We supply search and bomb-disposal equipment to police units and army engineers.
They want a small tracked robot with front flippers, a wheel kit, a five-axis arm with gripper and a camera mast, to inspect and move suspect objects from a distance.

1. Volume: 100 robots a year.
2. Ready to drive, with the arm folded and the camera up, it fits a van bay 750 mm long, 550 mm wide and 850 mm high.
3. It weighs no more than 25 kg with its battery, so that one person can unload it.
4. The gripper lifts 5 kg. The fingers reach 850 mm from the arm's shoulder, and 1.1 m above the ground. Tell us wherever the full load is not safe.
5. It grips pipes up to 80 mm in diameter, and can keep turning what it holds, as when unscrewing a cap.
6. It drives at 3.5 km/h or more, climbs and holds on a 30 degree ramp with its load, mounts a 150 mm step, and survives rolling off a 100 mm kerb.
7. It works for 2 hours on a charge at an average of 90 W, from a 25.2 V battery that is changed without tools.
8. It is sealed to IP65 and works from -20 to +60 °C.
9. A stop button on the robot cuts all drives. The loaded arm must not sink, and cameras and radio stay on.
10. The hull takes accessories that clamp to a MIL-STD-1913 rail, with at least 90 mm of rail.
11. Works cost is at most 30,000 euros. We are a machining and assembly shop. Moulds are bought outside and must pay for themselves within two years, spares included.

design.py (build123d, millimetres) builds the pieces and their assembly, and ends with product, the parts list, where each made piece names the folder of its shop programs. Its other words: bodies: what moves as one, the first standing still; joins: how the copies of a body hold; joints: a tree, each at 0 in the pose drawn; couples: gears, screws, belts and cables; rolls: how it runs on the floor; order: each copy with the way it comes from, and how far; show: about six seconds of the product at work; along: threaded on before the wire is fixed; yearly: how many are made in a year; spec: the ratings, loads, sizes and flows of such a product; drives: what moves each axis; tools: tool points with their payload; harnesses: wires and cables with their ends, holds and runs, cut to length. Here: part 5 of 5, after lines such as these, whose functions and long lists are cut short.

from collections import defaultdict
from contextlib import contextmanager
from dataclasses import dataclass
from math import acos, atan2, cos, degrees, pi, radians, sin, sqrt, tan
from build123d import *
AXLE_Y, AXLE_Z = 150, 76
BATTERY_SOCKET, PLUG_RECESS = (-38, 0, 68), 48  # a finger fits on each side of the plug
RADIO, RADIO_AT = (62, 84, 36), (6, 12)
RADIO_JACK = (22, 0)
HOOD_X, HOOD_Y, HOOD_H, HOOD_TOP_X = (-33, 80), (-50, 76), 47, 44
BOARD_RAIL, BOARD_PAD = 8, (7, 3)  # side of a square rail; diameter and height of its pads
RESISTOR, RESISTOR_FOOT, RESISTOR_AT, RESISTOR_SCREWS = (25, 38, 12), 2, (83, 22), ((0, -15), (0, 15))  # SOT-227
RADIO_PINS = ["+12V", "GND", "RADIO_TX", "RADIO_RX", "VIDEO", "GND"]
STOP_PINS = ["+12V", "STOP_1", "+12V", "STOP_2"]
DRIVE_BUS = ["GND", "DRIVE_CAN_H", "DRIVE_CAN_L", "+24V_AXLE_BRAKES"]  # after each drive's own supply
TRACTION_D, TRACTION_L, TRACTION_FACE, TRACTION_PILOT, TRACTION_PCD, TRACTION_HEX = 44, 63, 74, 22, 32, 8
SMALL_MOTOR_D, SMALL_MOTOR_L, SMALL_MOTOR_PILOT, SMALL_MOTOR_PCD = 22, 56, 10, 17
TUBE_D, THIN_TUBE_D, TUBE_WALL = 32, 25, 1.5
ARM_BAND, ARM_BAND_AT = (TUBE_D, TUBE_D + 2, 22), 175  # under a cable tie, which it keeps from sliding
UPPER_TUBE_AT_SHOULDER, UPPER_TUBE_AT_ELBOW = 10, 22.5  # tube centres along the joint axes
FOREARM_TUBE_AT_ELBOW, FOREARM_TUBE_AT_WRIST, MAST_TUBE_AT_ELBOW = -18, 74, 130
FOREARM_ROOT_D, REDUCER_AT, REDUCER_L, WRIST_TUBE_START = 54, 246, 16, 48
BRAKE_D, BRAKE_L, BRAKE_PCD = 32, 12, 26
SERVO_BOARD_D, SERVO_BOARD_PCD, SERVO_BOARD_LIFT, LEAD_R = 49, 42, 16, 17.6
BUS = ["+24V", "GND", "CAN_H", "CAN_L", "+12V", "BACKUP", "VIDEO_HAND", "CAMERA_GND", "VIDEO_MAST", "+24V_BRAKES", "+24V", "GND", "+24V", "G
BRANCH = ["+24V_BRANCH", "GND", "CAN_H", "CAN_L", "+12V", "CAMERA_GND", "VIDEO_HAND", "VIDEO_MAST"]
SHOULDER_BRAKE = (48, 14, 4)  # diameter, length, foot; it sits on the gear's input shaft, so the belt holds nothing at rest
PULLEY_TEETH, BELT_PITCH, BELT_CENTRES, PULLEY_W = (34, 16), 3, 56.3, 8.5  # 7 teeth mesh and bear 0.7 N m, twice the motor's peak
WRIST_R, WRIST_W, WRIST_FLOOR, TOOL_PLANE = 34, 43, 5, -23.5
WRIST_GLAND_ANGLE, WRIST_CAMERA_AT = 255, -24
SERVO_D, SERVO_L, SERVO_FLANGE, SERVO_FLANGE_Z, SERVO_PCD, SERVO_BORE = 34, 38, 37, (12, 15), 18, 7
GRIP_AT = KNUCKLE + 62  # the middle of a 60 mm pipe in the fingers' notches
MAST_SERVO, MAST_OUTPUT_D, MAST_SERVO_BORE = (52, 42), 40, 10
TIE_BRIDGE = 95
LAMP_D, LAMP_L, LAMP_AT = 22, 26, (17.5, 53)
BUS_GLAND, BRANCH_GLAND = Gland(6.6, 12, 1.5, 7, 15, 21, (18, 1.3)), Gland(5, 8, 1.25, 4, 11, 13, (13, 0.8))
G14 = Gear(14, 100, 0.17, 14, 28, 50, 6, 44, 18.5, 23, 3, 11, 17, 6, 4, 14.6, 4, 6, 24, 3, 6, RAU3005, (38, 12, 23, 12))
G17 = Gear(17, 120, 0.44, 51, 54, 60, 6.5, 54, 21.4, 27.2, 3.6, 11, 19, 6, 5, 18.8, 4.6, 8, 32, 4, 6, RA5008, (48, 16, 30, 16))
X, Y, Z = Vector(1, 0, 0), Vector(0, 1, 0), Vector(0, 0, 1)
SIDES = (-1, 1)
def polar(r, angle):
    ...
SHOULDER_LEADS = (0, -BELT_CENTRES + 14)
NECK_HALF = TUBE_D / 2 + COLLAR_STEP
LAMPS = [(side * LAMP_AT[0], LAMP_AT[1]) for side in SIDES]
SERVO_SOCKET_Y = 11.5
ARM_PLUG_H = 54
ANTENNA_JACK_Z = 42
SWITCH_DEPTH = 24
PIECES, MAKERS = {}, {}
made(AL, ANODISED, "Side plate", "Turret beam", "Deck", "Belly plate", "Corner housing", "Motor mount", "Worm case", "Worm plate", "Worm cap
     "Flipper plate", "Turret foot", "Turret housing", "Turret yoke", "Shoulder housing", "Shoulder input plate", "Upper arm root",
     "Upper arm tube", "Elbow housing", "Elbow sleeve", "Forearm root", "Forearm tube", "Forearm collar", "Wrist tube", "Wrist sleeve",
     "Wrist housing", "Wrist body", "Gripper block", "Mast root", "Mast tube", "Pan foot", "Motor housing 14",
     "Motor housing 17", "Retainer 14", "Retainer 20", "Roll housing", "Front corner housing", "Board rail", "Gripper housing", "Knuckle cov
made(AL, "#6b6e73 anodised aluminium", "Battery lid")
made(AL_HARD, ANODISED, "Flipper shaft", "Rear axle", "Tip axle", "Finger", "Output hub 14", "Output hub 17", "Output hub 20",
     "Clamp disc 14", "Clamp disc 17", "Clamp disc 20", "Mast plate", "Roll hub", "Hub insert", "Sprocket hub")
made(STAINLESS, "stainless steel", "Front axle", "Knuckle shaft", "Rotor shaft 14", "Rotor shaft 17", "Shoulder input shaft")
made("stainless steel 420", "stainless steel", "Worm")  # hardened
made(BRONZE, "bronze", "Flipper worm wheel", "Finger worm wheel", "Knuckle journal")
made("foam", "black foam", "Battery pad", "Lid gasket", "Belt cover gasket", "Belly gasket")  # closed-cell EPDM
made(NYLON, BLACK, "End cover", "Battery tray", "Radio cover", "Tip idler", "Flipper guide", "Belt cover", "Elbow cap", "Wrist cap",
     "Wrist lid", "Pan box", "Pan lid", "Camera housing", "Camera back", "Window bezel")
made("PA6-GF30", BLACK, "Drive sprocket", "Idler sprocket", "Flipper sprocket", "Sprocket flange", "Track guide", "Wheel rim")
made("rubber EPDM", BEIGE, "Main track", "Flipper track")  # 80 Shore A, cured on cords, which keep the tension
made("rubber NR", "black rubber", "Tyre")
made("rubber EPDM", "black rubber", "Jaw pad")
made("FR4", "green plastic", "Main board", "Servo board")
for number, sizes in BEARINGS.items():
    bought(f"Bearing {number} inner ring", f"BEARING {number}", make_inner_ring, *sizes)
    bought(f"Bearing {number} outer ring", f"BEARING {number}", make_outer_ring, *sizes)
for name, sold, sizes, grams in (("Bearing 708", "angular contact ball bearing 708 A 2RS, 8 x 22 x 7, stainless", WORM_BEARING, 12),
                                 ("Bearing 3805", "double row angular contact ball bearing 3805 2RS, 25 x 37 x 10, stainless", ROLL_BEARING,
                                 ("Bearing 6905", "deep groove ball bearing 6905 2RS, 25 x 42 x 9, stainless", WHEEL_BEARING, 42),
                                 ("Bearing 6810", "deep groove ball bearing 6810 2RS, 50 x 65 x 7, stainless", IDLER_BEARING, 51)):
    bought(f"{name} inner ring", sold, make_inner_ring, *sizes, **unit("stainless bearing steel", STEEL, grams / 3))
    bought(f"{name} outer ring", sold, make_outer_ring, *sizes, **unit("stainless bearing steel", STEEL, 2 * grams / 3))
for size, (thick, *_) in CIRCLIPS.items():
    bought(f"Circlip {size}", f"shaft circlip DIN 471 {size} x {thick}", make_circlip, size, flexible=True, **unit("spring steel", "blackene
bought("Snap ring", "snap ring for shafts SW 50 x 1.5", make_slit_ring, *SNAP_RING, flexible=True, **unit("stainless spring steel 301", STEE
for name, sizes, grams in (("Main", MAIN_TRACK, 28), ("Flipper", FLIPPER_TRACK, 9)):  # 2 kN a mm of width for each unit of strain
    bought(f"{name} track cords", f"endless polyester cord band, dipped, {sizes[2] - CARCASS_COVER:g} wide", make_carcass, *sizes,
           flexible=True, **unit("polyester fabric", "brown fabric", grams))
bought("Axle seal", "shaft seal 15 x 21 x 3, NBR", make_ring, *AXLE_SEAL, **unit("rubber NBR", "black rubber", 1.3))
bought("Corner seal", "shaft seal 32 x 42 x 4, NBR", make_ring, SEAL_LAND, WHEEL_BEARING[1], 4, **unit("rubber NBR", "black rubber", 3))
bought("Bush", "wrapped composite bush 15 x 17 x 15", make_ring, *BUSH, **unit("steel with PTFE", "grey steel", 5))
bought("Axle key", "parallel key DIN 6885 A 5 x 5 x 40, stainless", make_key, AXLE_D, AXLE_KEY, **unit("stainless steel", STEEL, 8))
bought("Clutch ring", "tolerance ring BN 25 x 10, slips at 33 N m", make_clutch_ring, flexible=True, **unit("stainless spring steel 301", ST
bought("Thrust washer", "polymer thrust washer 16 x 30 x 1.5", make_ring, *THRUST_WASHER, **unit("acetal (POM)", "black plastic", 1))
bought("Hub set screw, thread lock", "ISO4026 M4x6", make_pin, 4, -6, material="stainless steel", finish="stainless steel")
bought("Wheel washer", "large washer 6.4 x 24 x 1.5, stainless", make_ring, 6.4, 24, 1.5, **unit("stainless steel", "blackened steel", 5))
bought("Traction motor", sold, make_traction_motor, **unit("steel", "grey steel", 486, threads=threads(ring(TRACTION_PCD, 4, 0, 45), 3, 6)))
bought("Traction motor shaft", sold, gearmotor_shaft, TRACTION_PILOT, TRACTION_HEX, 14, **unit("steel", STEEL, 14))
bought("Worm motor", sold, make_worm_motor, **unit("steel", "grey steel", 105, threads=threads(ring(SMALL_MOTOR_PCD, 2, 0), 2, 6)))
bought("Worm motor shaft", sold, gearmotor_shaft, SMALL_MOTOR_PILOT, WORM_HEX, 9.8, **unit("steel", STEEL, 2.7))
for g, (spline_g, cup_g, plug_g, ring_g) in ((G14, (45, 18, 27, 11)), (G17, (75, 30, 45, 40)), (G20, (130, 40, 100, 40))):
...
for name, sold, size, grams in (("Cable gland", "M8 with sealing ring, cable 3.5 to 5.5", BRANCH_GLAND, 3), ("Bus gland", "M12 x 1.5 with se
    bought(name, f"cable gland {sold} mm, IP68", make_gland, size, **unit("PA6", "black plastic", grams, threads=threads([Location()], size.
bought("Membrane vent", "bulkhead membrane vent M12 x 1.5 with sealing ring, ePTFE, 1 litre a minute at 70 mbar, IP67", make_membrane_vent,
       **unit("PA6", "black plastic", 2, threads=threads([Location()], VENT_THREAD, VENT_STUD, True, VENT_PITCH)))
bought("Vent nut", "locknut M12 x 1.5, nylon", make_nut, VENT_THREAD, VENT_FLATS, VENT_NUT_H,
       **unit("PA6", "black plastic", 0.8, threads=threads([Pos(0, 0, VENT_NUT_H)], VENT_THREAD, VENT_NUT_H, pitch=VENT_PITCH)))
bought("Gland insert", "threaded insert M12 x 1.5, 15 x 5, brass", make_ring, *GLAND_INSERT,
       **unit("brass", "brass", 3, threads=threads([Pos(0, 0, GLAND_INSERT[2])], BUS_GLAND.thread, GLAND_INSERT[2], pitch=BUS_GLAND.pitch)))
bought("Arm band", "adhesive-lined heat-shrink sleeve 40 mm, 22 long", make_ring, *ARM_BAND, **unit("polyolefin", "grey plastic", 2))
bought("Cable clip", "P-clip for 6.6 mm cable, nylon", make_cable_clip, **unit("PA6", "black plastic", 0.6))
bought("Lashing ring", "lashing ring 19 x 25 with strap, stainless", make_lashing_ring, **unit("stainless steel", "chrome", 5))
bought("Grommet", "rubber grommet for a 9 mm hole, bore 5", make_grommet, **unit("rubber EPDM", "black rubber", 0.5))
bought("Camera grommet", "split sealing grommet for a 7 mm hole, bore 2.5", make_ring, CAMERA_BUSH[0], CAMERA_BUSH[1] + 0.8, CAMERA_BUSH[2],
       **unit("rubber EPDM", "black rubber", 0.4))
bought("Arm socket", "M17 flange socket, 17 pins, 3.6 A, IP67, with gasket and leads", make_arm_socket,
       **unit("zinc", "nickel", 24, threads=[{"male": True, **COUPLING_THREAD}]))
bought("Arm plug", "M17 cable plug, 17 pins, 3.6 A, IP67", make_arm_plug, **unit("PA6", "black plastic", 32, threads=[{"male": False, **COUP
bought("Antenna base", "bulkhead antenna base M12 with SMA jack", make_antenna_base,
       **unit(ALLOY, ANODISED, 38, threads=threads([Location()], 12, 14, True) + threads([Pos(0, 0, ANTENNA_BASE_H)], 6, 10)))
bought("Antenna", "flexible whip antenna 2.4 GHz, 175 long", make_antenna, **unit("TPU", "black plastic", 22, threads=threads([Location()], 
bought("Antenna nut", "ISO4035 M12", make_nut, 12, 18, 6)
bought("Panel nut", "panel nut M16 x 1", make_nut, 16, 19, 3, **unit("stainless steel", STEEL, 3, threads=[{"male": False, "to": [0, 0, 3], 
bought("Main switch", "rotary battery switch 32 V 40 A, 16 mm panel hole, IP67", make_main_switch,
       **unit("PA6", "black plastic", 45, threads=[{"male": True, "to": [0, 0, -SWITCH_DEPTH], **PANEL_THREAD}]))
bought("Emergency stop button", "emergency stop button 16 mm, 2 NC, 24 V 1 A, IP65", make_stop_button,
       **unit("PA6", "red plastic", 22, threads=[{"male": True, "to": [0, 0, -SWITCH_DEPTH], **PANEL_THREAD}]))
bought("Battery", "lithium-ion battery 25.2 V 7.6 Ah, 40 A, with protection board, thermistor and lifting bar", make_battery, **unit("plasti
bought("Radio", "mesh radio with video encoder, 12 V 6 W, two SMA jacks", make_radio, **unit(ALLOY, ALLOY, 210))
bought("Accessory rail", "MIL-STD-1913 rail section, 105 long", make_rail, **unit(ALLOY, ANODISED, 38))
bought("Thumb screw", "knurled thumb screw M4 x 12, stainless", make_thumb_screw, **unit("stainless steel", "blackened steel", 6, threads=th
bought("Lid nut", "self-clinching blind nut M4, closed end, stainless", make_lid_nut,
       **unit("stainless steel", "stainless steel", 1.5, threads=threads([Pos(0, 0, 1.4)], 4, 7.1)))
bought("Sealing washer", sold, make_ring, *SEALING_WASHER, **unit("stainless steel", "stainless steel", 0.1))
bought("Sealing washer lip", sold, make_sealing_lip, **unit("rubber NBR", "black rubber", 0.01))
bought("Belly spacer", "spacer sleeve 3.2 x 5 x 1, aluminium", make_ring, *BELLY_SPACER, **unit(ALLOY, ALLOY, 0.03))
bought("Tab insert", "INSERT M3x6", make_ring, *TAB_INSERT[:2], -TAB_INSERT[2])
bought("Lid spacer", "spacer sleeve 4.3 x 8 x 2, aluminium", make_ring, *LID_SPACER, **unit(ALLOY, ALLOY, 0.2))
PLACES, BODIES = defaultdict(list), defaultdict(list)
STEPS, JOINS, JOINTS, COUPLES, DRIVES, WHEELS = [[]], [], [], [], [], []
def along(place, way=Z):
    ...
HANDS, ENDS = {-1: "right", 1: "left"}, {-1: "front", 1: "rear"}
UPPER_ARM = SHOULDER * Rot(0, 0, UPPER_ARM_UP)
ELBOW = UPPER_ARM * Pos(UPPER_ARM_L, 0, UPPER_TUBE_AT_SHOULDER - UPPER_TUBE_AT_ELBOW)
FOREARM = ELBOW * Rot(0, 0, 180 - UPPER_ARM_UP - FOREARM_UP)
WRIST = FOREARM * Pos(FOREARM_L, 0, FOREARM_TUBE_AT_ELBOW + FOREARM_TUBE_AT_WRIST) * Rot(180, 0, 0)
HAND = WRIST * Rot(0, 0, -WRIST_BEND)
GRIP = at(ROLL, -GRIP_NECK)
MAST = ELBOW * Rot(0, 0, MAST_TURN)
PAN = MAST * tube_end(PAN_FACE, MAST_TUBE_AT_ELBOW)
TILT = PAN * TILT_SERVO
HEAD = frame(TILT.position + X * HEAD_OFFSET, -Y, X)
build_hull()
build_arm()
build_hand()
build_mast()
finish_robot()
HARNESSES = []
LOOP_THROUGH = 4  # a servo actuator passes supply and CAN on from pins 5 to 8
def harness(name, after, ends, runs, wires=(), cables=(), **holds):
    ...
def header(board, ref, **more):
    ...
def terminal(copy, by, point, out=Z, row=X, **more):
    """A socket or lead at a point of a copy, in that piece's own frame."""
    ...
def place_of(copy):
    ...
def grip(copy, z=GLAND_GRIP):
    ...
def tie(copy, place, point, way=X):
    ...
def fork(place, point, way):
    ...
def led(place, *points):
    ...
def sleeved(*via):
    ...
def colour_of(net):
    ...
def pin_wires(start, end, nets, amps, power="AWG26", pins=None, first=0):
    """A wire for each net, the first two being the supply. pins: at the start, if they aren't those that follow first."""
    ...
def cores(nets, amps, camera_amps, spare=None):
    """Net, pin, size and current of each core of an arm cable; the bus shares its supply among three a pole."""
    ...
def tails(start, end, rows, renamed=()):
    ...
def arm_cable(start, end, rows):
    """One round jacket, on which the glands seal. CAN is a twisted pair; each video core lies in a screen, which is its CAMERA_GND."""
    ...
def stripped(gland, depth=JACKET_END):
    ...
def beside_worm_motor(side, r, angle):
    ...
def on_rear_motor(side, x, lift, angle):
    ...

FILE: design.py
def wire_hull():
    """Each lead comes round an edge of the main board, and is plugged through the open belly."""
    hull, main = Location(), lambda ref, **more: header("Main board-1", ref, after="Main board-1", **more)
    over_rail = lambda number, x, lift: tie(f"Board rail-{number}", place_of(f"Board rail-{number}"), (x, 0, BOARD_PAD[1] + BOARD_RAIL + lift), Y + X if x > 0 else Y - X)
    for side, (front, rear, flipper) in zip(SIDES, (("J2", "J4", "J6"), ("J3", "J5", "J7"))):
        first, way = 2 * SIDES.index(side) + 1, lambda *points: [Vector(side * x, y, z) for x, y, z in points]
        for name, ref, motor, out, amps, size, points, slack in (
                ("front traction", front, f"Traction motor-{first}", Y, 3.2, "AWG18", way((28, -146, 112), (52, -138, 108), (69, -118, 98)), way((78, -82, 82), (77, -72, 58), (69, -60, 51))),
                ("rear traction", rear, f"Traction motor-{first + 1}", Y, 3.2, "AWG18", way((20, AXLE_Y - 6, 113), (28, AXLE_Y - 16, 102)), way((68, 120, 88), (62, 94, 64), (48, 68, 51))),
                ("flipper", flipper, f"Worm motor-{SIDES.index(side) + 1}", -Z, 0.9, "AWG22", way((89, -52, 101), (93, -42, 86), (88, -40, 62), (66, -44, 56), (46, -53, 60)), [])):
            point = (0, TRACTION_D / 2, 10 - TRACTION_L) if out == Y else (-5, 0, -SMALL_MOTOR_L)
            holds = {} if ref == flipper else {"tie": beside_worm_motor(side, 13.6, 225) if ref == front else on_rear_motor(side, 52, 2.6, 135)}
            harness(f"{HANDS[side].title()} {name} lead", "@tail", {"board": main(ref, keyed="by the leads' lengths"), "motor": terminal(motor, "lead", point, out)},
                    [sleeved("motor", *points, "tie"), sleeved("tie", *slack, "board")] if holds else [sleeved("motor", *points, "board")],
                    pin_wires("board", "motor", [f"+24V_{ref}", *DRIVE_BUS[:3]], amps, size) + tails("board", "motor", [(DRIVE_BUS[3], 5, "AWG26", 0.2)] * (ref != flipper)), **holds)
    for name, ref, camera, points, slack in (
            ("Nose", "J11", "Camera-1", [(10, -172, 108), (50, -152, 118), (67, -122, 110)], [(72, -84, 104), (69, -73, 84), (66, -66, 66), (50, -64, 57), (26, -61, 60)]),
            ("Tail", "J12", "Camera-2", [(0, 160, 110), (0, 130, 94)], [(-30, 116, 74), (-20, 76, 60)])):
        holds = {"tie": beside_worm_motor(1, 12.2, 180) if name == "Nose" else on_rear_motor(-1, 20, 1.2, 175)}
        harness(f"{name} camera lead", "@tail", {"board": main(ref), "camera": terminal(camera, "lead", (0, 4, 5.5), -Y)},
                [{"via": via, "cover": "twisted"} for via in (["camera", *points, "tie"], ["tie", *slack, "board"])],
                pin_wires("board", "camera", ["+12V_CAMERAS", "GND", f"VIDEO_{name.upper()}"], 0.17), **holds)
    harness("Resistor lead", "@tail", {"board": main("J14"), "resistor": terminal("Braking resistor-1", "lead", (-8, -RESISTOR[1] / 2, 7), -Y)},
            [sleeved("resistor", (75, 62, 103), (75, 76, 88), (72, 76, 62), (67, 66, 53), "board")], pin_wires("board", "resistor", ["+24V_J14", "DUMP"], 4, "AWG18"))
    harness("Battery cable", "@deck", {"pack": terminal("Battery-1", "XT60", BATTERY_SOCKET, Y), "board": main("J1", keyed="by gender"),
                                      "switch": terminal("Main switch-1", "solder", (8, 0, 4 - SWITCH_DEPTH), X, Y, pitch=7)},
            [["pack", (-34, -56, 106), (-14, -30, 102), "fork"], ["fork", (-36, 28, 100), (-72, 36, 98), (-92, 36, 84), (-90, 30, 56), (-76, 10, 42), "board"],
             ["fork", (-26, 42, 106), (-42, 60, 107), "switch"]],
            [["PACK", "pack.2", "switch.1", "AWG12 red silicone", 24], ["BAT", "switch.2", "board.2", "AWG12 red silicone", 24],
             ["GND", "pack.1", "board.1", "AWG12 black silicone", 24]], fork=over_rail(2, -22, 5))
    harness("Stop lead", "@deck", {"board": main("J10", keyed="by the leads' lengths"), "button": terminal("Emergency stop button-1", "solder", (0, 0, -SWITCH_DEPTH), -Z, pitch=3.5)},
            [{"via": ["button", (30, 104, 82), (4, 88, 58), (-20, 68, 54), "board"], "cover": "twisted"}],
            [[net, f"board.{k}", f"button.{k}", f"AWG22 {colour_of(net)} PTFE", 0.1] for k, net in enumerate(STOP_PINS, 1)])
    harness("Radio lead", "Radio-1", {"board": main("J13"), "radio": terminal("Radio-1", "JST PH 6", (0, -14, 0), -Z)},
            [sleeved("radio", (4, 10, 105), (2, 34, 100), "tie"), sleeved("tie", (9, 76, 88), (14, 78, 68), (17, 68, 60), "board")],
            pin_wires("board", "radio", RADIO_PINS, 0.5, "AWG24"), tie=over_rail(3, 8, 2.3))
    outlet = lambda ref: {"+24V": f"+24V_{ref}", "+12V": "+12V_ARM", "CAMERA_GND": "GND"}
    harness("Turret lead", "@deck", {"board": main("J8"), "servo": header("Servo board-1", "J2")},
            [sleeved("servo", (-62, -26, 93), (-80, -28, 93), (-92, -18, 84), (-91, -2, 64), (-80, 10, 59), "board")],
            pin_wires("board", "servo", ["+24V_J8>+24V", *BUS[1:4], "+12V_ARM>+12V", BUS[5]], 1.6, "AWG22") + [[BUS[9], "board.7", "servo.10", "AWG26 red PTFE", 0.21]])
    harness("Arm socket lead", "@deck", {"board": main("J9"), "socket": terminal("Arm socket-1", "lead", (0, 0, -6), -Z, pitch=0.9)},
            [sleeved("socket", (92, -44, 102), (92.5, -26, 82), (90, -8, 60), (80, 8, 56), "board")], tails("board", "socket", cores(BUS, 6.5, 0.8), outlet("J9")))
    for name, after, radio, base, points in (
            ("Right", "Radio cover-1", terminal("Radio-1", "SMA", (RADIO_JACK[0] - RADIO_AT[0], RADIO_JACK[1] - RADIO_AT[1], HOOD_H + 1)),
             terminal("Antenna base-1", "SMA", (15, 0, ANTENNA_JACK_Z), X, Z), [(14, 16, 214), (-26, 88, 196)]),
            ("Left", "Radio-1", terminal("Radio-1", "SMA", (10, 10, 0), -Z), terminal("Antenna base-2", "SMA", (0, 0, -14), -Z), [(28, 30, 94), (46, 46, 96), "tie", (56, 84, 90), (76, 106, 78)])):
        via = ["radio", *points, "base"]
        runs, holds = ([via], {}) if name == "Right" else ([via[:4], via[3:]], {"tie": over_rail(3, 50, 1.6)})
        harness(f"{name} antenna cable", after, {"radio": radio, "base": base}, runs, cables=[{"kind": "RG316 coax", "d": 2.5, "from": "radio", "to": "base"}], **holds)


def wire_joint(name, number, place, motor, brake, ways):
    board = f"Servo board-{number}"
    harness(f"{name} motor leads", board, {"motor": motor, "board": header(board, "J4", fitted_in_place=True)}, [["motor", *led(place, *ways[0]), "board"]],
            [[net, f"motor.{k}", f"board.{k}", f"AWG24 {colour} PTFE", 1.5] for k, (net, colour) in enumerate(zip("UVW", ("brown", "black", "grey")), 1)])
    harness(f"{name} brake leads", board, {"brake": brake, "board": header(board, "J5")}, [["brake", *led(place, *ways[1]), "board"]],
            [[net, f"brake.{k}", f"board.{k}", "AWG26 violet PTFE", 0.21] for k, net in enumerate(("+24V_BRAKES", "BRAKE"), 1)])


def wire_joints():
    over = [[(-3, -20, 1), (-4, -20, 10), (-6, -16, 15)], [(5, -21, -6), (3.5, -21, 1), (5, -20, 10), (7.5, -16, 14)]]  # through the board's notch
    for name, number, g, stator, brake in (("Turret", 1, G17, 1, 1), ("Elbow", 3, G17, 2, 2), ("Wrist", 4, G14, 1, 3)):
        wire_joint(name, number, place_of(f"Servo board-{number}"), terminal(f"Stator {g.stator[0]}-{stator}", "lead", (0, max(-LEAD_R, 2.2 - g.stator[0] / 2), g.stator[1] + 7)),
                   terminal(f"Brake-{brake}", "lead", (*polar(BRAKE_D / 2, -75), 5), (*polar(1, -75), 0), Z), over)
    motor = terminal("Shoulder motor-1", "lead", (0, BELT_CENTRES + SHOULDER_LEADS[1], 0), row=Y)
    brake = terminal("Shoulder brake-1", "lead", (3.5, -21.5, SHOULDER_BRAKE[1]))
    round_rim = [(-32, -21, -7), (-23, -17, -4), (-21, -17, 4), (-17, -15, 13), (-11, -13, 16)]  # they rise between the belt's runs
    wire_joint("Shoulder", 2, place_of("Servo board-2"), motor, brake, [round_rim, over[1]])


def wire_arm():
    shoulder, elbow, wrist = (f"Servo board-{n}" for n in (2, 3, 4))
    plug = lambda board, ref: header(board, ref, fitted_in_place=True, keyed="J1 and J2 are wired alike", **({"after": "@shoulder joint"} if board == shoulder else {}))
    on_tube = lambda x, z, d, angle: (x, polar((d + BUS_GLAND.cable) / 2 + 0.3, angle)[0], z + polar((d + BUS_GLAND.cable) / 2 + 0.3, angle)[1])
    rows = cores(BUS, 6.5, 0.8)
    harness("Arm cable", "Bus gland-2", {"plug": terminal("Arm socket-1", "M17 17", (0, 0, ARM_PLUG_H), drawn="Arm plug-1", amps=3.6),
                                          "end": stripped("Bus gland-1"), "board": plug(shoulder, "J2")},
            [["plug", (100, -34, 226), (92, -10, 268), (56, -8, 294), "gland"], ["gland", "end"], ["end", "board"]],
            tails("end", "board", rows), [arm_cable("plug", "end", rows)], gland=grip("Bus gland-1"))
    rows = cores(BUS, 4.9, 0.75)
    harness("Upper arm cable", "Bus gland-4", {"shoulder": plug(shoulder, "J1"), "start": stripped("Bus gland-2"), "end": stripped("Bus gland-3"), "elbow": plug(elbow, "J1")},
            [["shoulder", *led(place_of(shoulder), (-12, 2, 16), (-8, -6, 16)), "start"], ["start", "out"],
             ["out", (-12, -66, 232), (-66, -90, 214), (-120, -74, 240), (-116, -40, 286), "clip"],
             ["clip", "low"], ["low", *led(UPPER_ARM, on_tube(132, UPPER_TUBE_AT_SHOULDER, TUBE_D + 1, 5)), "band"], ["band", "high"],
             ["high", *led(ELBOW, (-62, -16, 70), (-50, -56, 96)), "into"], ["into", "end"],
             ["end", *led(place_of(elbow), (-10, -11, 14), (-11, -2, 20)), "elbow"]],
            tails("shoulder", "start", rows) + tails("end", "elbow", rows), [arm_cable("start", "end", rows)],
            out=grip("Bus gland-2"), clip=grip("Cable clip-1", 0), into=grip("Bus gland-3"),
            low=tie("Upper arm tube-1", UPPER_ARM, on_tube(90, UPPER_TUBE_AT_SHOULDER, TUBE_D, -45)),
            band=tie("Arm band-1", UPPER_ARM, on_tube(ARM_BAND_AT, UPPER_TUBE_AT_SHOULDER, ARM_BAND[1], 55)),
            high=tie("Upper arm tube-1", UPPER_ARM, on_tube(215, UPPER_TUBE_AT_SHOULDER, TUBE_D, 70)))
    rows = cores(BUS, 2.5, 0.2)
    harness("Forearm cable", "Cable gland-1", {"elbow": plug(elbow, "J2"), "start": stripped("Bus gland-4"), "end": stripped("Bus gland-5"), "wrist": plug(wrist, "J2")},
            [["elbow", *led(place_of(elbow), (13, 3, 20), (10, 10, 16)), "start"], ["start", "out"],
             ["out", *led(ELBOW, (62, 62, 90), (44, 98, 56), (-18, 90, 26), (-100, 68, 6)), "low"],
             ["low", *led(FOREARM, on_tube(REDUCER_AT + 8, FOREARM_TUBE_AT_ELBOW, 2 * NECK_HALF + 1, 135)), "high"],
             ["high", "into"], ["into", "end"], ["end", *led(place_of(wrist), (-7, 6, 13), (4, 2, 13), (11, 2, 17)), "wrist"]],
            tails("elbow", "start", rows) + tails("end", "wrist", rows), [arm_cable("start", "end", rows)],
            out=grip("Bus gland-4"), into=grip("Bus gland-5"),
            low=tie("Forearm tube-1", FOREARM, on_tube(210, FOREARM_TUBE_AT_ELBOW, TUBE_D, 120)),
            high=tie("Wrist tube-1", FOREARM, on_tube(305, FOREARM_TUBE_AT_ELBOW, THIN_TUBE_D, 160)))
    rows = cores(BRANCH, 1.2, 0.17, "VIDEO_MAST")
    pair = lambda out, other: {"by": "PicoBlade 3", "at": led(HAND, (WRIST_CAMERA_AT, 9, TOOL_PLANE))[0], "out": along(HAND, out), "row": along(HAND), "body": "wrist",
                               "mates": other, "fitted_in_place": True}
    harness("Hand cable", "Cable gland-2", {
        "wrist": header(wrist, "J3", fitted_in_place=True), "start": stripped("Cable gland-1"), "end": stripped("Cable gland-2"),
        "roll": terminal("Servo actuator-1", "CLIK-Mate 8", (0, -SERVO_SOCKET_Y, SERVO_L), fitted_in_place=True),
        "ring": terminal("Slip ring-1", "lead", (0, 0, 16)), "camera": pair(-Y, "Wrist camera lead.plug")},
        [["wrist", *led(place_of(wrist), (-1, 7, 18.5), (-3, -3, 16), (-8, -11, 12)), "start"], ["start", "out"],
         ["out", *led(WRIST, (-48, -48, 70), (-80, 6, 40), (-92, 14, -2), (-76, -14, -22)), "into"], ["into", "end"],
         ["end", "fork"], ["fork", *led(HAND, (-14, -8, -33), (-4, -12, -32)), "roll"], ["fork", *led(HAND, (-16, -4, -21)), "ring"], ["fork", "camera"]],
        tails("wrist", "start", rows) + pin_wires("end", "roll", BRANCH[:4], 1.2) + pin_wires("roll", "ring", BRANCH[:4], 0.9, first=LOOP_THROUGH)
        + pin_wires("end", "camera", BRANCH[4:7], 0.17, pins=(5, 6, 7)), [arm_cable("start", "end", rows)],
        out=grip("Cable gland-1"), into=grip("Cable gland-2"), fork=fork(HAND, (-9, -18, TOOL_PLANE), (-0.5, 0.87, 0)))
    harness("Wrist camera lead", "Cable gland-2", {"plug": pair(Y, "Hand cable.camera"), "camera": terminal("Camera-3", "lead", (0, 0, 9), -Z)},
            [{"via": ["plug", "camera"], "cover": "shrink"}], pin_wires("plug", "camera", BRANCH[4:7], 0.17))
    harness("Jaw motor lead", "Gripper housing-1", {"ring": terminal("Slip ring rotor-1", "lead", (0, 0, 0), -Z),
                                                   "motor": terminal("Worm motor-3", "solder", (4, -4, -SMALL_MOTOR_L), -Z, X + Y, pitch=1.5)},
            [["ring", *led(GRIP, (0, 0, 100), (3, 3, 91), (10.4, 6.7, 84), (13, 8, 70), (16, 7, 58), (17, 0, 53), (16, -7, 58), (13, -8, 70), (10.4, -6.7, 84), (7, -7, 91)), "motor"]],
            pin_wires("ring", "motor", BRANCH[:4], 0.9))


def wire_mast():
    socket = lambda copy, point: terminal(copy, "CLIK-Mate 8", point, fitted_in_place=True, keyed="by the leads' lengths")
    servo, rows = (0, -SERVO_SOCKET_Y, SERVO_L), cores(BRANCH, 0.4, 0.5, "VIDEO_HAND")
    wires = (pin_wires("elbow", "mast", BRANCH[:4], 0.9) + pin_wires("mast", "start", BRANCH[:4], 0.4, first=LOOP_THROUGH) + tails("elbow", "start", rows[4:])
             + pin_wires("end", "pan", BRANCH[:4], 0.4) + pin_wires("pan", "tilt", BRANCH[:4], 0.2, first=LOOP_THROUGH)
             + pin_wires("end", "zoom", [*BRANCH[4:6], BRANCH[7]], 0.5, pins=(5, 6, 8))
             + [[net, f"tilt.{k + 3}", f"zoom.{k}", f"AWG26 {colour_of(net)} PTFE", 0.05] for k, net in enumerate(BRANCH[2:4], 4)])
    harness("Mast cable", "Zoom camera-1", {
        "elbow": header("Servo board-3", "J3", fitted_in_place=True, after="Cable gland-2"), "mast": socket("Mast actuator-1", (0, 11, MAST_SERVO[1])) | {"after": "Mast actuator-1"},
        "start": stripped("Cable gland-3"), "end": stripped("Grommet-1", 2), "pan": socket("Servo actuator-2", servo), "tilt": socket("Servo actuator-3", servo),
        "zoom": terminal("Zoom camera-1", "CLIK-Mate 5", (0, 0, -16), -Z, fitted_in_place=True)},
            [["elbow", *led(ELBOW, (0, 9, 108), (0, 3, 104)), "fork"], ["mast", *led(ELBOW, (0, -10, 106), (0, -3, 104)), "fork"], ["fork", "start"], ["start", "out"],
             ["out", *led(MAST, (14, -8, 200), (46, -28, 188), (80, -46, 146)), "grommet"], ["grommet", "end"],
             ["end", *led(PAN, (0, 0, -40), (0, 0, 0), (0, 0, 40), (0, -3, 65)), "post"],
             ["post", *led(PAN, (0, -10, 112), (0, -18, 95), (0, -14, 60)), "pan"], ["post", *led(PAN, (-8, -8, 125), (-13, -12, 144)), "tilt"],
             ["post", *led(PAN, (-9, 0, 125), (-13, 0, 144)), *led(TILT, (0, 0, 34), (0, 0, -4)), *led(HEAD, (-21, 0, -12), (-14, 0, -32)), "zoom"]],
            wires, [arm_cable("start", "end", rows)],
            fork=fork(ELBOW, (0, 0, 112), Z), out=grip("Cable gland-3"), grommet=grip("Grommet-1", 3), post=tie("Pan box-1", PAN, (0, 0, TIE_BRIDGE), Z))
    for number, (x, y) in enumerate(LAMPS, 1):
        harness(f"Lamp lead {number}", "Lamp-2", {"lamp": terminal(f"Lamp-{number}", "lead", (0, 0, -LAMP_L), -Z),
                                                 "zoom": terminal("Zoom camera-1", "CLIK-Mate 2", (x / 2, 14, -16), -Z)},
                [["lamp", *led(HEAD, (x, y - 7, 6), (0.8 * x, 29, 5), (0.55 * x, 25, -6), (x / 2, 24, -24)), "zoom"]],
                pin_wires("zoom", "lamp", ["+12V_LAMP", "GND"], 0.13))


wire_hull()
wire_joints()
wire_arm()
wire_mast()

def copies(piece):
    shape = MAKERS[piece]()
    return [place * shape for place in PLACES[piece]]


if __name__ == "__main__":
    assembly = Compound(children=[
        *copies("Side plate"),  # Side plate
        *copies("Turret beam"),  # Turret beam
        *copies("Deck"),  # Deck
        *copies("Belly plate"),  # Belly plate
        *copies("Corner housing"),  # Corner housing
        *copies("Motor mount"),  # Motor mount
        *copies("Worm case"),  # Worm case
        *copies("Worm plate"),  # Worm plate
        *copies("Worm cap"),  # Worm cap
        *copies("Flipper plate"),  # Flipper plate
        *copies("Turret foot"),  # Turret foot
        *copies("Turret housing"),  # Turret housing
        *copies("Turret yoke"),  # Turret yoke
        *copies("Shoulder housing"),  # Shoulder housing
        *copies("Shoulder input plate"),  # Shoulder input plate
        *copies("Upper arm root"),  # Upper arm root
        *copies("Upper arm tube"),  # Upper arm tube
        *copies("Elbow housing"),  # Elbow housing
        *copies("Elbow sleeve"),  # Elbow sleeve
        *copies("Forearm root"),  # Forearm root
        *copies("Forearm tube"),  # Forearm tube
        *copies("Forearm collar"),  # Forearm collar
        *copies("Wrist tube"),  # Wrist tube
        *copies("Wrist sleeve"),  # Wrist sleeve
        *copies("Wrist housing"),  # Wrist housing
        *copies("Wrist body"),  # Wrist body
        *copies("Gripper block"),  # Gripper block
        *copies("Mast root"),  # Mast root
        *copies("Mast tube"),  # Mast tube
        *copies("Pan foot"),  # Pan foot
        *copies("Motor housing 14"),  # Motor housing 14
        *copies("Motor housing 17"),  # Motor housing 17
        *copies("Retainer 14"),  # Retainer 14
        *copies("Retainer 20"),  # Retainer 20
        *copies("Roll housing"),  # Roll housing
        *copies("Front corner housing"),  # Front corner housing
        *copies("Board rail"),  # Board rail
        *copies("Gripper housing"),  # Gripper housing
        *copies("Knuckle cover"),  # Knuckle cover
        *copies("Battery lid"),  # Battery lid
        *copies("Flipper shaft"),  # Flipper shaft
        *copies("Rear axle"),  # Rear axle
        *copies("Tip axle"),  # Tip axle
        *copies("Finger"),  # Finger
        *copies("Output hub 14"),  # Output hub 14
        *copies("Output hub 17"),  # Output hub 17
        *copies("Output hub 20"),  # Output hub 20
        *copies("Clamp disc 14"),  # Clamp disc 14
        *copies("Clamp disc 17"),  # Clamp disc 17
        *copies("Clamp disc 20"),  # Clamp disc 20
        *copies("Mast plate"),  # Mast plate
        *copies("Roll hub"),  # Roll hub
        *copies("Hub insert"),  # Hub insert
        *copies("Sprocket hub"),  # Sprocket hub
        *copies("Front axle"),  # Front axle
        *copies("Knuckle shaft"),  # Knuckle shaft
        *copies("Rotor shaft 14"),  # Rotor shaft 14
        *copies("Rotor shaft 17"),  # Rotor shaft 17
        *copies("Shoulder input shaft"),  # Shoulder input shaft
        *copies("Worm"),  # Worm
        *copies("Flipper worm wheel"),  # Flipper worm wheel
        *copies("Finger worm wheel"),  # Finger worm wheel
        *copies("Knuckle journal"),  # Knuckle journal
        *copies("Battery pad"),  # Battery pad
        *copies("Lid gasket"),  # Lid gasket
        *copies("Belt cover gasket"),  # Belt cover gasket
        *copies("Belly gasket"),  # Belly gasket
        *copies("End cover"),  # End cover
        *copies("Battery tray"),  # Battery tray
        *copies("Radio cover"),  # Radio cover
        *copies("Tip idler"),  # Tip idler
        *copies("Flipper guide"),  # Flipper guide
        *copies("Belt cover"),  # Belt cover
        *copies("Elbow cap"),  # Elbow cap
        *copies("Wrist cap"),  # Wrist cap
        *copies("Wrist lid"),  # Wrist lid
        *copies("Pan box"),  # Pan box
        *copies("Pan lid"),  # Pan lid
        *copies("Camera housing"),  # Camera housing
        *copies("Camera back"),  # Camera back
        *copies("Window bezel"),  # Window bezel
        *copies("Drive sprocket"),  # Drive sprocket
        *copies("Idler sprocket"),  # Idler sprocket
        *copies("Flipper sprocket"),  # Flipper sprocket
        *copies("Sprocket flange"),  # Sprocket flange
        *copies("Track guide"),  # Track guide
        *copies("Wheel rim"),  # Wheel rim
        *copies("Main track"),  # Main track
        *copies("Flipper track"),  # Flipper track
        *copies("Tyre"),  # Tyre
        *copies("Jaw pad"),  # Jaw pad
        *copies("Main board"),  # Main board
        *copies("Servo board"),  # Servo board
        *copies("Bearing 6805 inner ring"),  # Bearing 6805 inner ring
        *copies("Bearing 6805 outer ring"),  # Bearing 6805 outer ring
        *copies("Bearing 688 inner ring"),  # Bearing 688 inner ring
        *copies("Bearing 688 outer ring"),  # Bearing 688 outer ring
        *copies("Bearing 685 inner ring"),  # Bearing 685 inner ring
        *copies("Bearing 685 outer ring"),  # Bearing 685 outer ring
        *copies("Bearing 708 inner ring"),  # Bearing 708 inner ring
        *copies("Bearing 708 outer ring"),  # Bearing 708 outer ring
        *copies("Bearing 3805 inner ring"),  # Bearing 3805 inner ring
        *copies("Bearing 3805 outer ring"),  # Bearing 3805 outer ring
        *copies("Bearing 6905 inner ring"),  # Bearing 6905 inner ring
        *copies("Bearing 6905 outer ring"),  # Bearing 6905 outer ring
        *copies("Bearing 6810 inner ring"),  # Bearing 6810 inner ring
        *copies("Bearing 6810 outer ring"),  # Bearing 6810 outer ring
        *copies("Circlip 25"),  # Circlip 25
        *copies("Circlip 15"),  # Circlip 15
        *copies("Snap ring"),  # Snap ring
        *copies("Main track cords"),  # Main track cords
        *copies("Flipper track cords"),  # Flipper track cords
        *copies("Axle seal"),  # Axle seal
        *copies("Corner seal"),  # Corner seal
        *copies("Bush"),  # Bush
        *copies("Axle key"),  # Axle key
        *copies("Clutch ring"),  # Clutch ring
        *copies("Thrust washer"),  # Thrust washer
        *copies("Hub set screw, thread lock"),  # Hub set screw, thread lock
        *copies("Wheel washer"),  # Wheel washer
        *copies("Traction motor"),  # Traction motor
        *copies("Traction motor shaft"),  # Traction motor shaft
        *copies("Worm motor"),  # Worm motor
        *copies("Worm motor shaft"),  # Worm motor shaft
        *copies("Circular spline 14"),  # Circular spline 14
        *copies("Flexspline 14"),  # Flexspline 14
        *copies("Wave generator 14"),  # Wave generator 14
        *copies("Roller bearing 30 inner ring"),  # Roller bearing 30 inner ring
        *copies("Roller bearing 30 outer ring"),  # Roller bearing 30 outer ring
        *copies("Joint seal 35"),  # Joint seal 35
        *copies("Circular spline 17"),  # Circular spline 17
        *copies("Flexspline 17"),  # Flexspline 17
        *copies("Wave generator 17"),  # Wave generator 17
        *copies("Roller bearing 50 inner ring"),  # Roller bearing 50 inner ring
        *copies("Roller bearing 50 outer ring"),  # Roller bearing 50 outer ring
        *copies("Joint seal 55"),  # Joint seal 55
        *copies("Circular spline 20"),  # Circular spline 20
        *copies("Flexspline 20"),  # Flexspline 20
        *copies("Wave generator 20"),  # Wave generator 20
        *copies("Stator 38"),  # Stator 38
        *copies("Rotor 38"),  # Rotor 38
        *copies("Stator 48"),  # Stator 48
        *copies("Rotor 48"),  # Rotor 48
        *copies("Brake"),  # Brake
        *copies("Brake hub"),  # Brake hub
        *copies("Shoulder brake"),  # Shoulder brake
        *copies("Shoulder brake hub"),  # Shoulder brake hub
        *copies("Encoder magnet"),  # Encoder magnet
        *copies("Set screw, thread lock"),  # Set screw, thread lock
        *copies("Generator key"),  # Generator key
        *copies("Shoulder motor"),  # Shoulder motor
        *copies("Shoulder motor shaft"),  # Shoulder motor shaft
        *copies("Large pulley"),  # Large pulley
        *copies("Small pulley"),  # Small pulley
        *copies("Shoulder belt"),  # Shoulder belt
        *copies("Board post 22"),  # Board post 22
        *copies("Board post 16"),  # Board post 16
        *copies("Braking resistor"),  # Braking resistor
        *copies("Servo actuator"),  # Servo actuator
        *copies("Servo actuator output"),  # Servo actuator output
        *copies("Mast actuator"),  # Mast actuator
        *copies("Mast actuator output"),  # Mast actuator output
        *copies("Slip ring"),  # Slip ring
        *copies("Slip ring rotor"),  # Slip ring rotor
        *copies("Camera"),  # Camera
        *copies("Zoom camera"),  # Zoom camera
        *copies("Camera window"),  # Camera window
        *copies("Lamp"),  # Lamp
        *copies("Hole plug"),  # Hole plug
        *copies("Cable gland"),  # Cable gland
        *copies("Bus gland"),  # Bus gland
        *copies("Membrane vent"),  # Membrane vent
        *copies("Vent nut"),  # Vent nut
        *copies("Gland insert"),  # Gland insert
        *copies("Arm band"),  # Arm band
        *copies("Cable clip"),  # Cable clip
        *copies("Lashing ring"),  # Lashing ring
        *copies("Grommet"),  # Grommet
        *copies("Camera grommet"),  # Camera grommet
        *copies("Arm socket"),  # Arm socket
        *copies("Arm plug"),  # Arm plug
        *copies("Antenna base"),  # Antenna base
        *copies("Antenna"),  # Antenna
        *copies("Antenna nut"),  # Antenna nut
        *copies("Panel nut"),  # Panel nut
        *copies("Main switch"),  # Main switch
        *copies("Emergency stop button"),  # Emergency stop button
        *copies("Battery"),  # Battery
        *copies("Radio"),  # Radio
        *copies("Accessory rail"),  # Accessory rail
        *copies("Thumb screw"),  # Thumb screw
        *copies("Lid nut"),  # Lid nut
        *copies("Sealing washer"),  # Sealing washer
        *copies("Sealing washer lip"),  # Sealing washer lip
        *copies("Belly spacer"),  # Belly spacer
        *copies("Tab insert"),  # Tab insert
        *copies("Lid spacer"),  # Lid spacer
        *copies("Button screw M4x8, thread lock"),  # Button screw M4x8, thread lock
        *copies("Countersunk screw M3x8, thread lock"),  # Countersunk screw M3x8, thread lock
        *copies("Cap screw M4x40, thread lock"),  # Cap screw M4x40, thread lock
        *copies("Countersunk screw M2x8, thread lock"),  # Countersunk screw M2x8, thread lock
        *copies("Button screw M3x8, thread lock"),  # Button screw M3x8, thread lock
        *copies("Cap screw M4x20, thread lock"),  # Cap screw M4x20, thread lock
        *copies("Countersunk screw M4x14, thread lock"),  # Countersunk screw M4x14, thread lock
        *copies("Tapping screw 2.9x9.5"),  # Tapping screw 2.9x9.5
        *copies("Cap screw M2.5x6, thread lock"),  # Cap screw M2.5x6, thread lock
        *copies("O-ring 52x1.5"),  # O-ring 52x1.5
        *copies("Button screw M3x6, thread lock"),  # Button screw M3x6, thread lock
        *copies("Cap screw M4x12, thread lock"),  # Cap screw M4x12, thread lock
        *copies("Button screw M6x12, thread lock"),  # Button screw M6x12, thread lock
        *copies("O-ring 62x1.5"),  # O-ring 62x1.5
        *copies("Cap screw M5x16, thread lock"),  # Cap screw M5x16, thread lock
        *copies("Countersunk screw M2.5x10, thread lock"),  # Countersunk screw M2.5x10, thread lock
        *copies("O-ring 61x1"),  # O-ring 61x1
        *copies("O-ring 60x1"),  # O-ring 60x1
        *copies("Cap screw M3x45, thread lock"),  # Cap screw M3x45, thread lock
        *copies("Cap screw M2.5x10, thread lock"),  # Cap screw M2.5x10, thread lock
        *copies("Cap screw M5x20, thread lock"),  # Cap screw M5x20, thread lock
        *copies("Cap screw M3x25, thread lock"),  # Cap screw M3x25, thread lock
        *copies("Countersunk screw M5x14, thread lock"),  # Countersunk screw M5x14, thread lock
        *copies("Cap screw M3x20, thread lock"),  # Cap screw M3x20, thread lock
        *copies("Button screw M4x6, thread lock"),  # Button screw M4x6, thread lock
        *copies("Tapping screw 2.9x13"),  # Tapping screw 2.9x13
        *copies("Cap screw M4x16, thread lock"),  # Cap screw M4x16, thread lock
        *copies("Countersunk screw M2.5x12, thread lock"),  # Countersunk screw M2.5x12, thread lock
        *copies("O-ring 51x1"),  # O-ring 51x1
        *copies("O-ring 50x1"),  # O-ring 50x1
        *copies("Cap screw M3x40, thread lock"),  # Cap screw M3x40, thread lock
        *copies("Countersunk screw M3x12, thread lock"),  # Countersunk screw M3x12, thread lock
        *copies("Cap screw M3x30, thread lock"),  # Cap screw M3x30, thread lock
        *copies("O-ring 10x1"),  # O-ring 10x1
        *copies("O-ring 49x1.5"),  # O-ring 49x1.5
        *copies("Cap screw M3x12, thread lock"),  # Cap screw M3x12, thread lock
        *copies("Cap screw M3x35, thread lock"),  # Cap screw M3x35, thread lock
        *copies("O-ring 58x2"),  # O-ring 58x2
    ])

product = {
    "name": "Tracked EOD robot with wheel kit, arm, gripper and camera mast",
    "yearly": 100,
    "pieces": PIECES,
    "bodies": BODIES,
    "joins": JOINS,
    "joints": JOINTS,
    "couples": COUPLES,
    "drives": DRIVES,
    "rolls": {"along": [0, -1, 0], "wheels": WHEELS},
    # The flippers are the outriggers. The controller works the centre of mass out from the joints' angles and currents and from the slope,
    # sets the flippers' tips down before it comes within 50 mm of the front axle, and stops the arm 15 mm short of any tipping line.
    # Load chart, level ground. Flippers up: 5 kg only with the arm folded as drawn (80 mm in hand); no reaching out, even empty.
    # Flippers down: 5 kg within 0.45 m of the turret all round and within 0.75 m ahead (55 mm); at full reach 5 kg straight ahead for a
    # slow, short lift (17 mm), and 1.8 kg to the side
    "tools": [{"on": "Finger-1", "at": (HAND * Pos(GRIP_AT, 0, TOOL_PLANE)).position, "payload_kg": 5}],
    "harnesses": HARNESSES,
    "order": STEPS[0],
    "show": [
        {"move": {"roll": 300, "right flipper": 70, "left flipper": 70, "pan": 60}, "seconds": 1.1},
        {"move": {"right flipper": -32, "left flipper": -32, "pan": 0}, "seconds": 0.7},
        {"move": {"turret": -20, "shoulder": 105, "elbow": -70, "wrist": 45, "jaw": 36, "mast": -105, "tilt": 40}, "seconds": 1.7},
        {"move": {"gripper roll": 90}, "seconds": 0.6},
        {"move": {"jaw": 6}, "seconds": 0.6},
        {"move": {"turret": 45, "shoulder": 45, "elbow": -70, "wrist": 50, "gripper roll": 0, "mast": -60, "tilt": 20}, "seconds": 1.3},
        {"move": {"turret": 0, "shoulder": 0, "elbow": 0, "wrist": 0, "jaw": 0, "mast": 0, "tilt": 0}, "seconds": 1.2},
        {"move": {"roll": 0, "right flipper": 0, "left flipper": 0}, "seconds": 0.8},
    ],
    "spec": {"grams": 19000,
             "volts": 25.2, "watts": 90, "run_hours": 2, "ip": 65, "celsius": [-20, 60], "use": "vehicle, outdoor"},
}
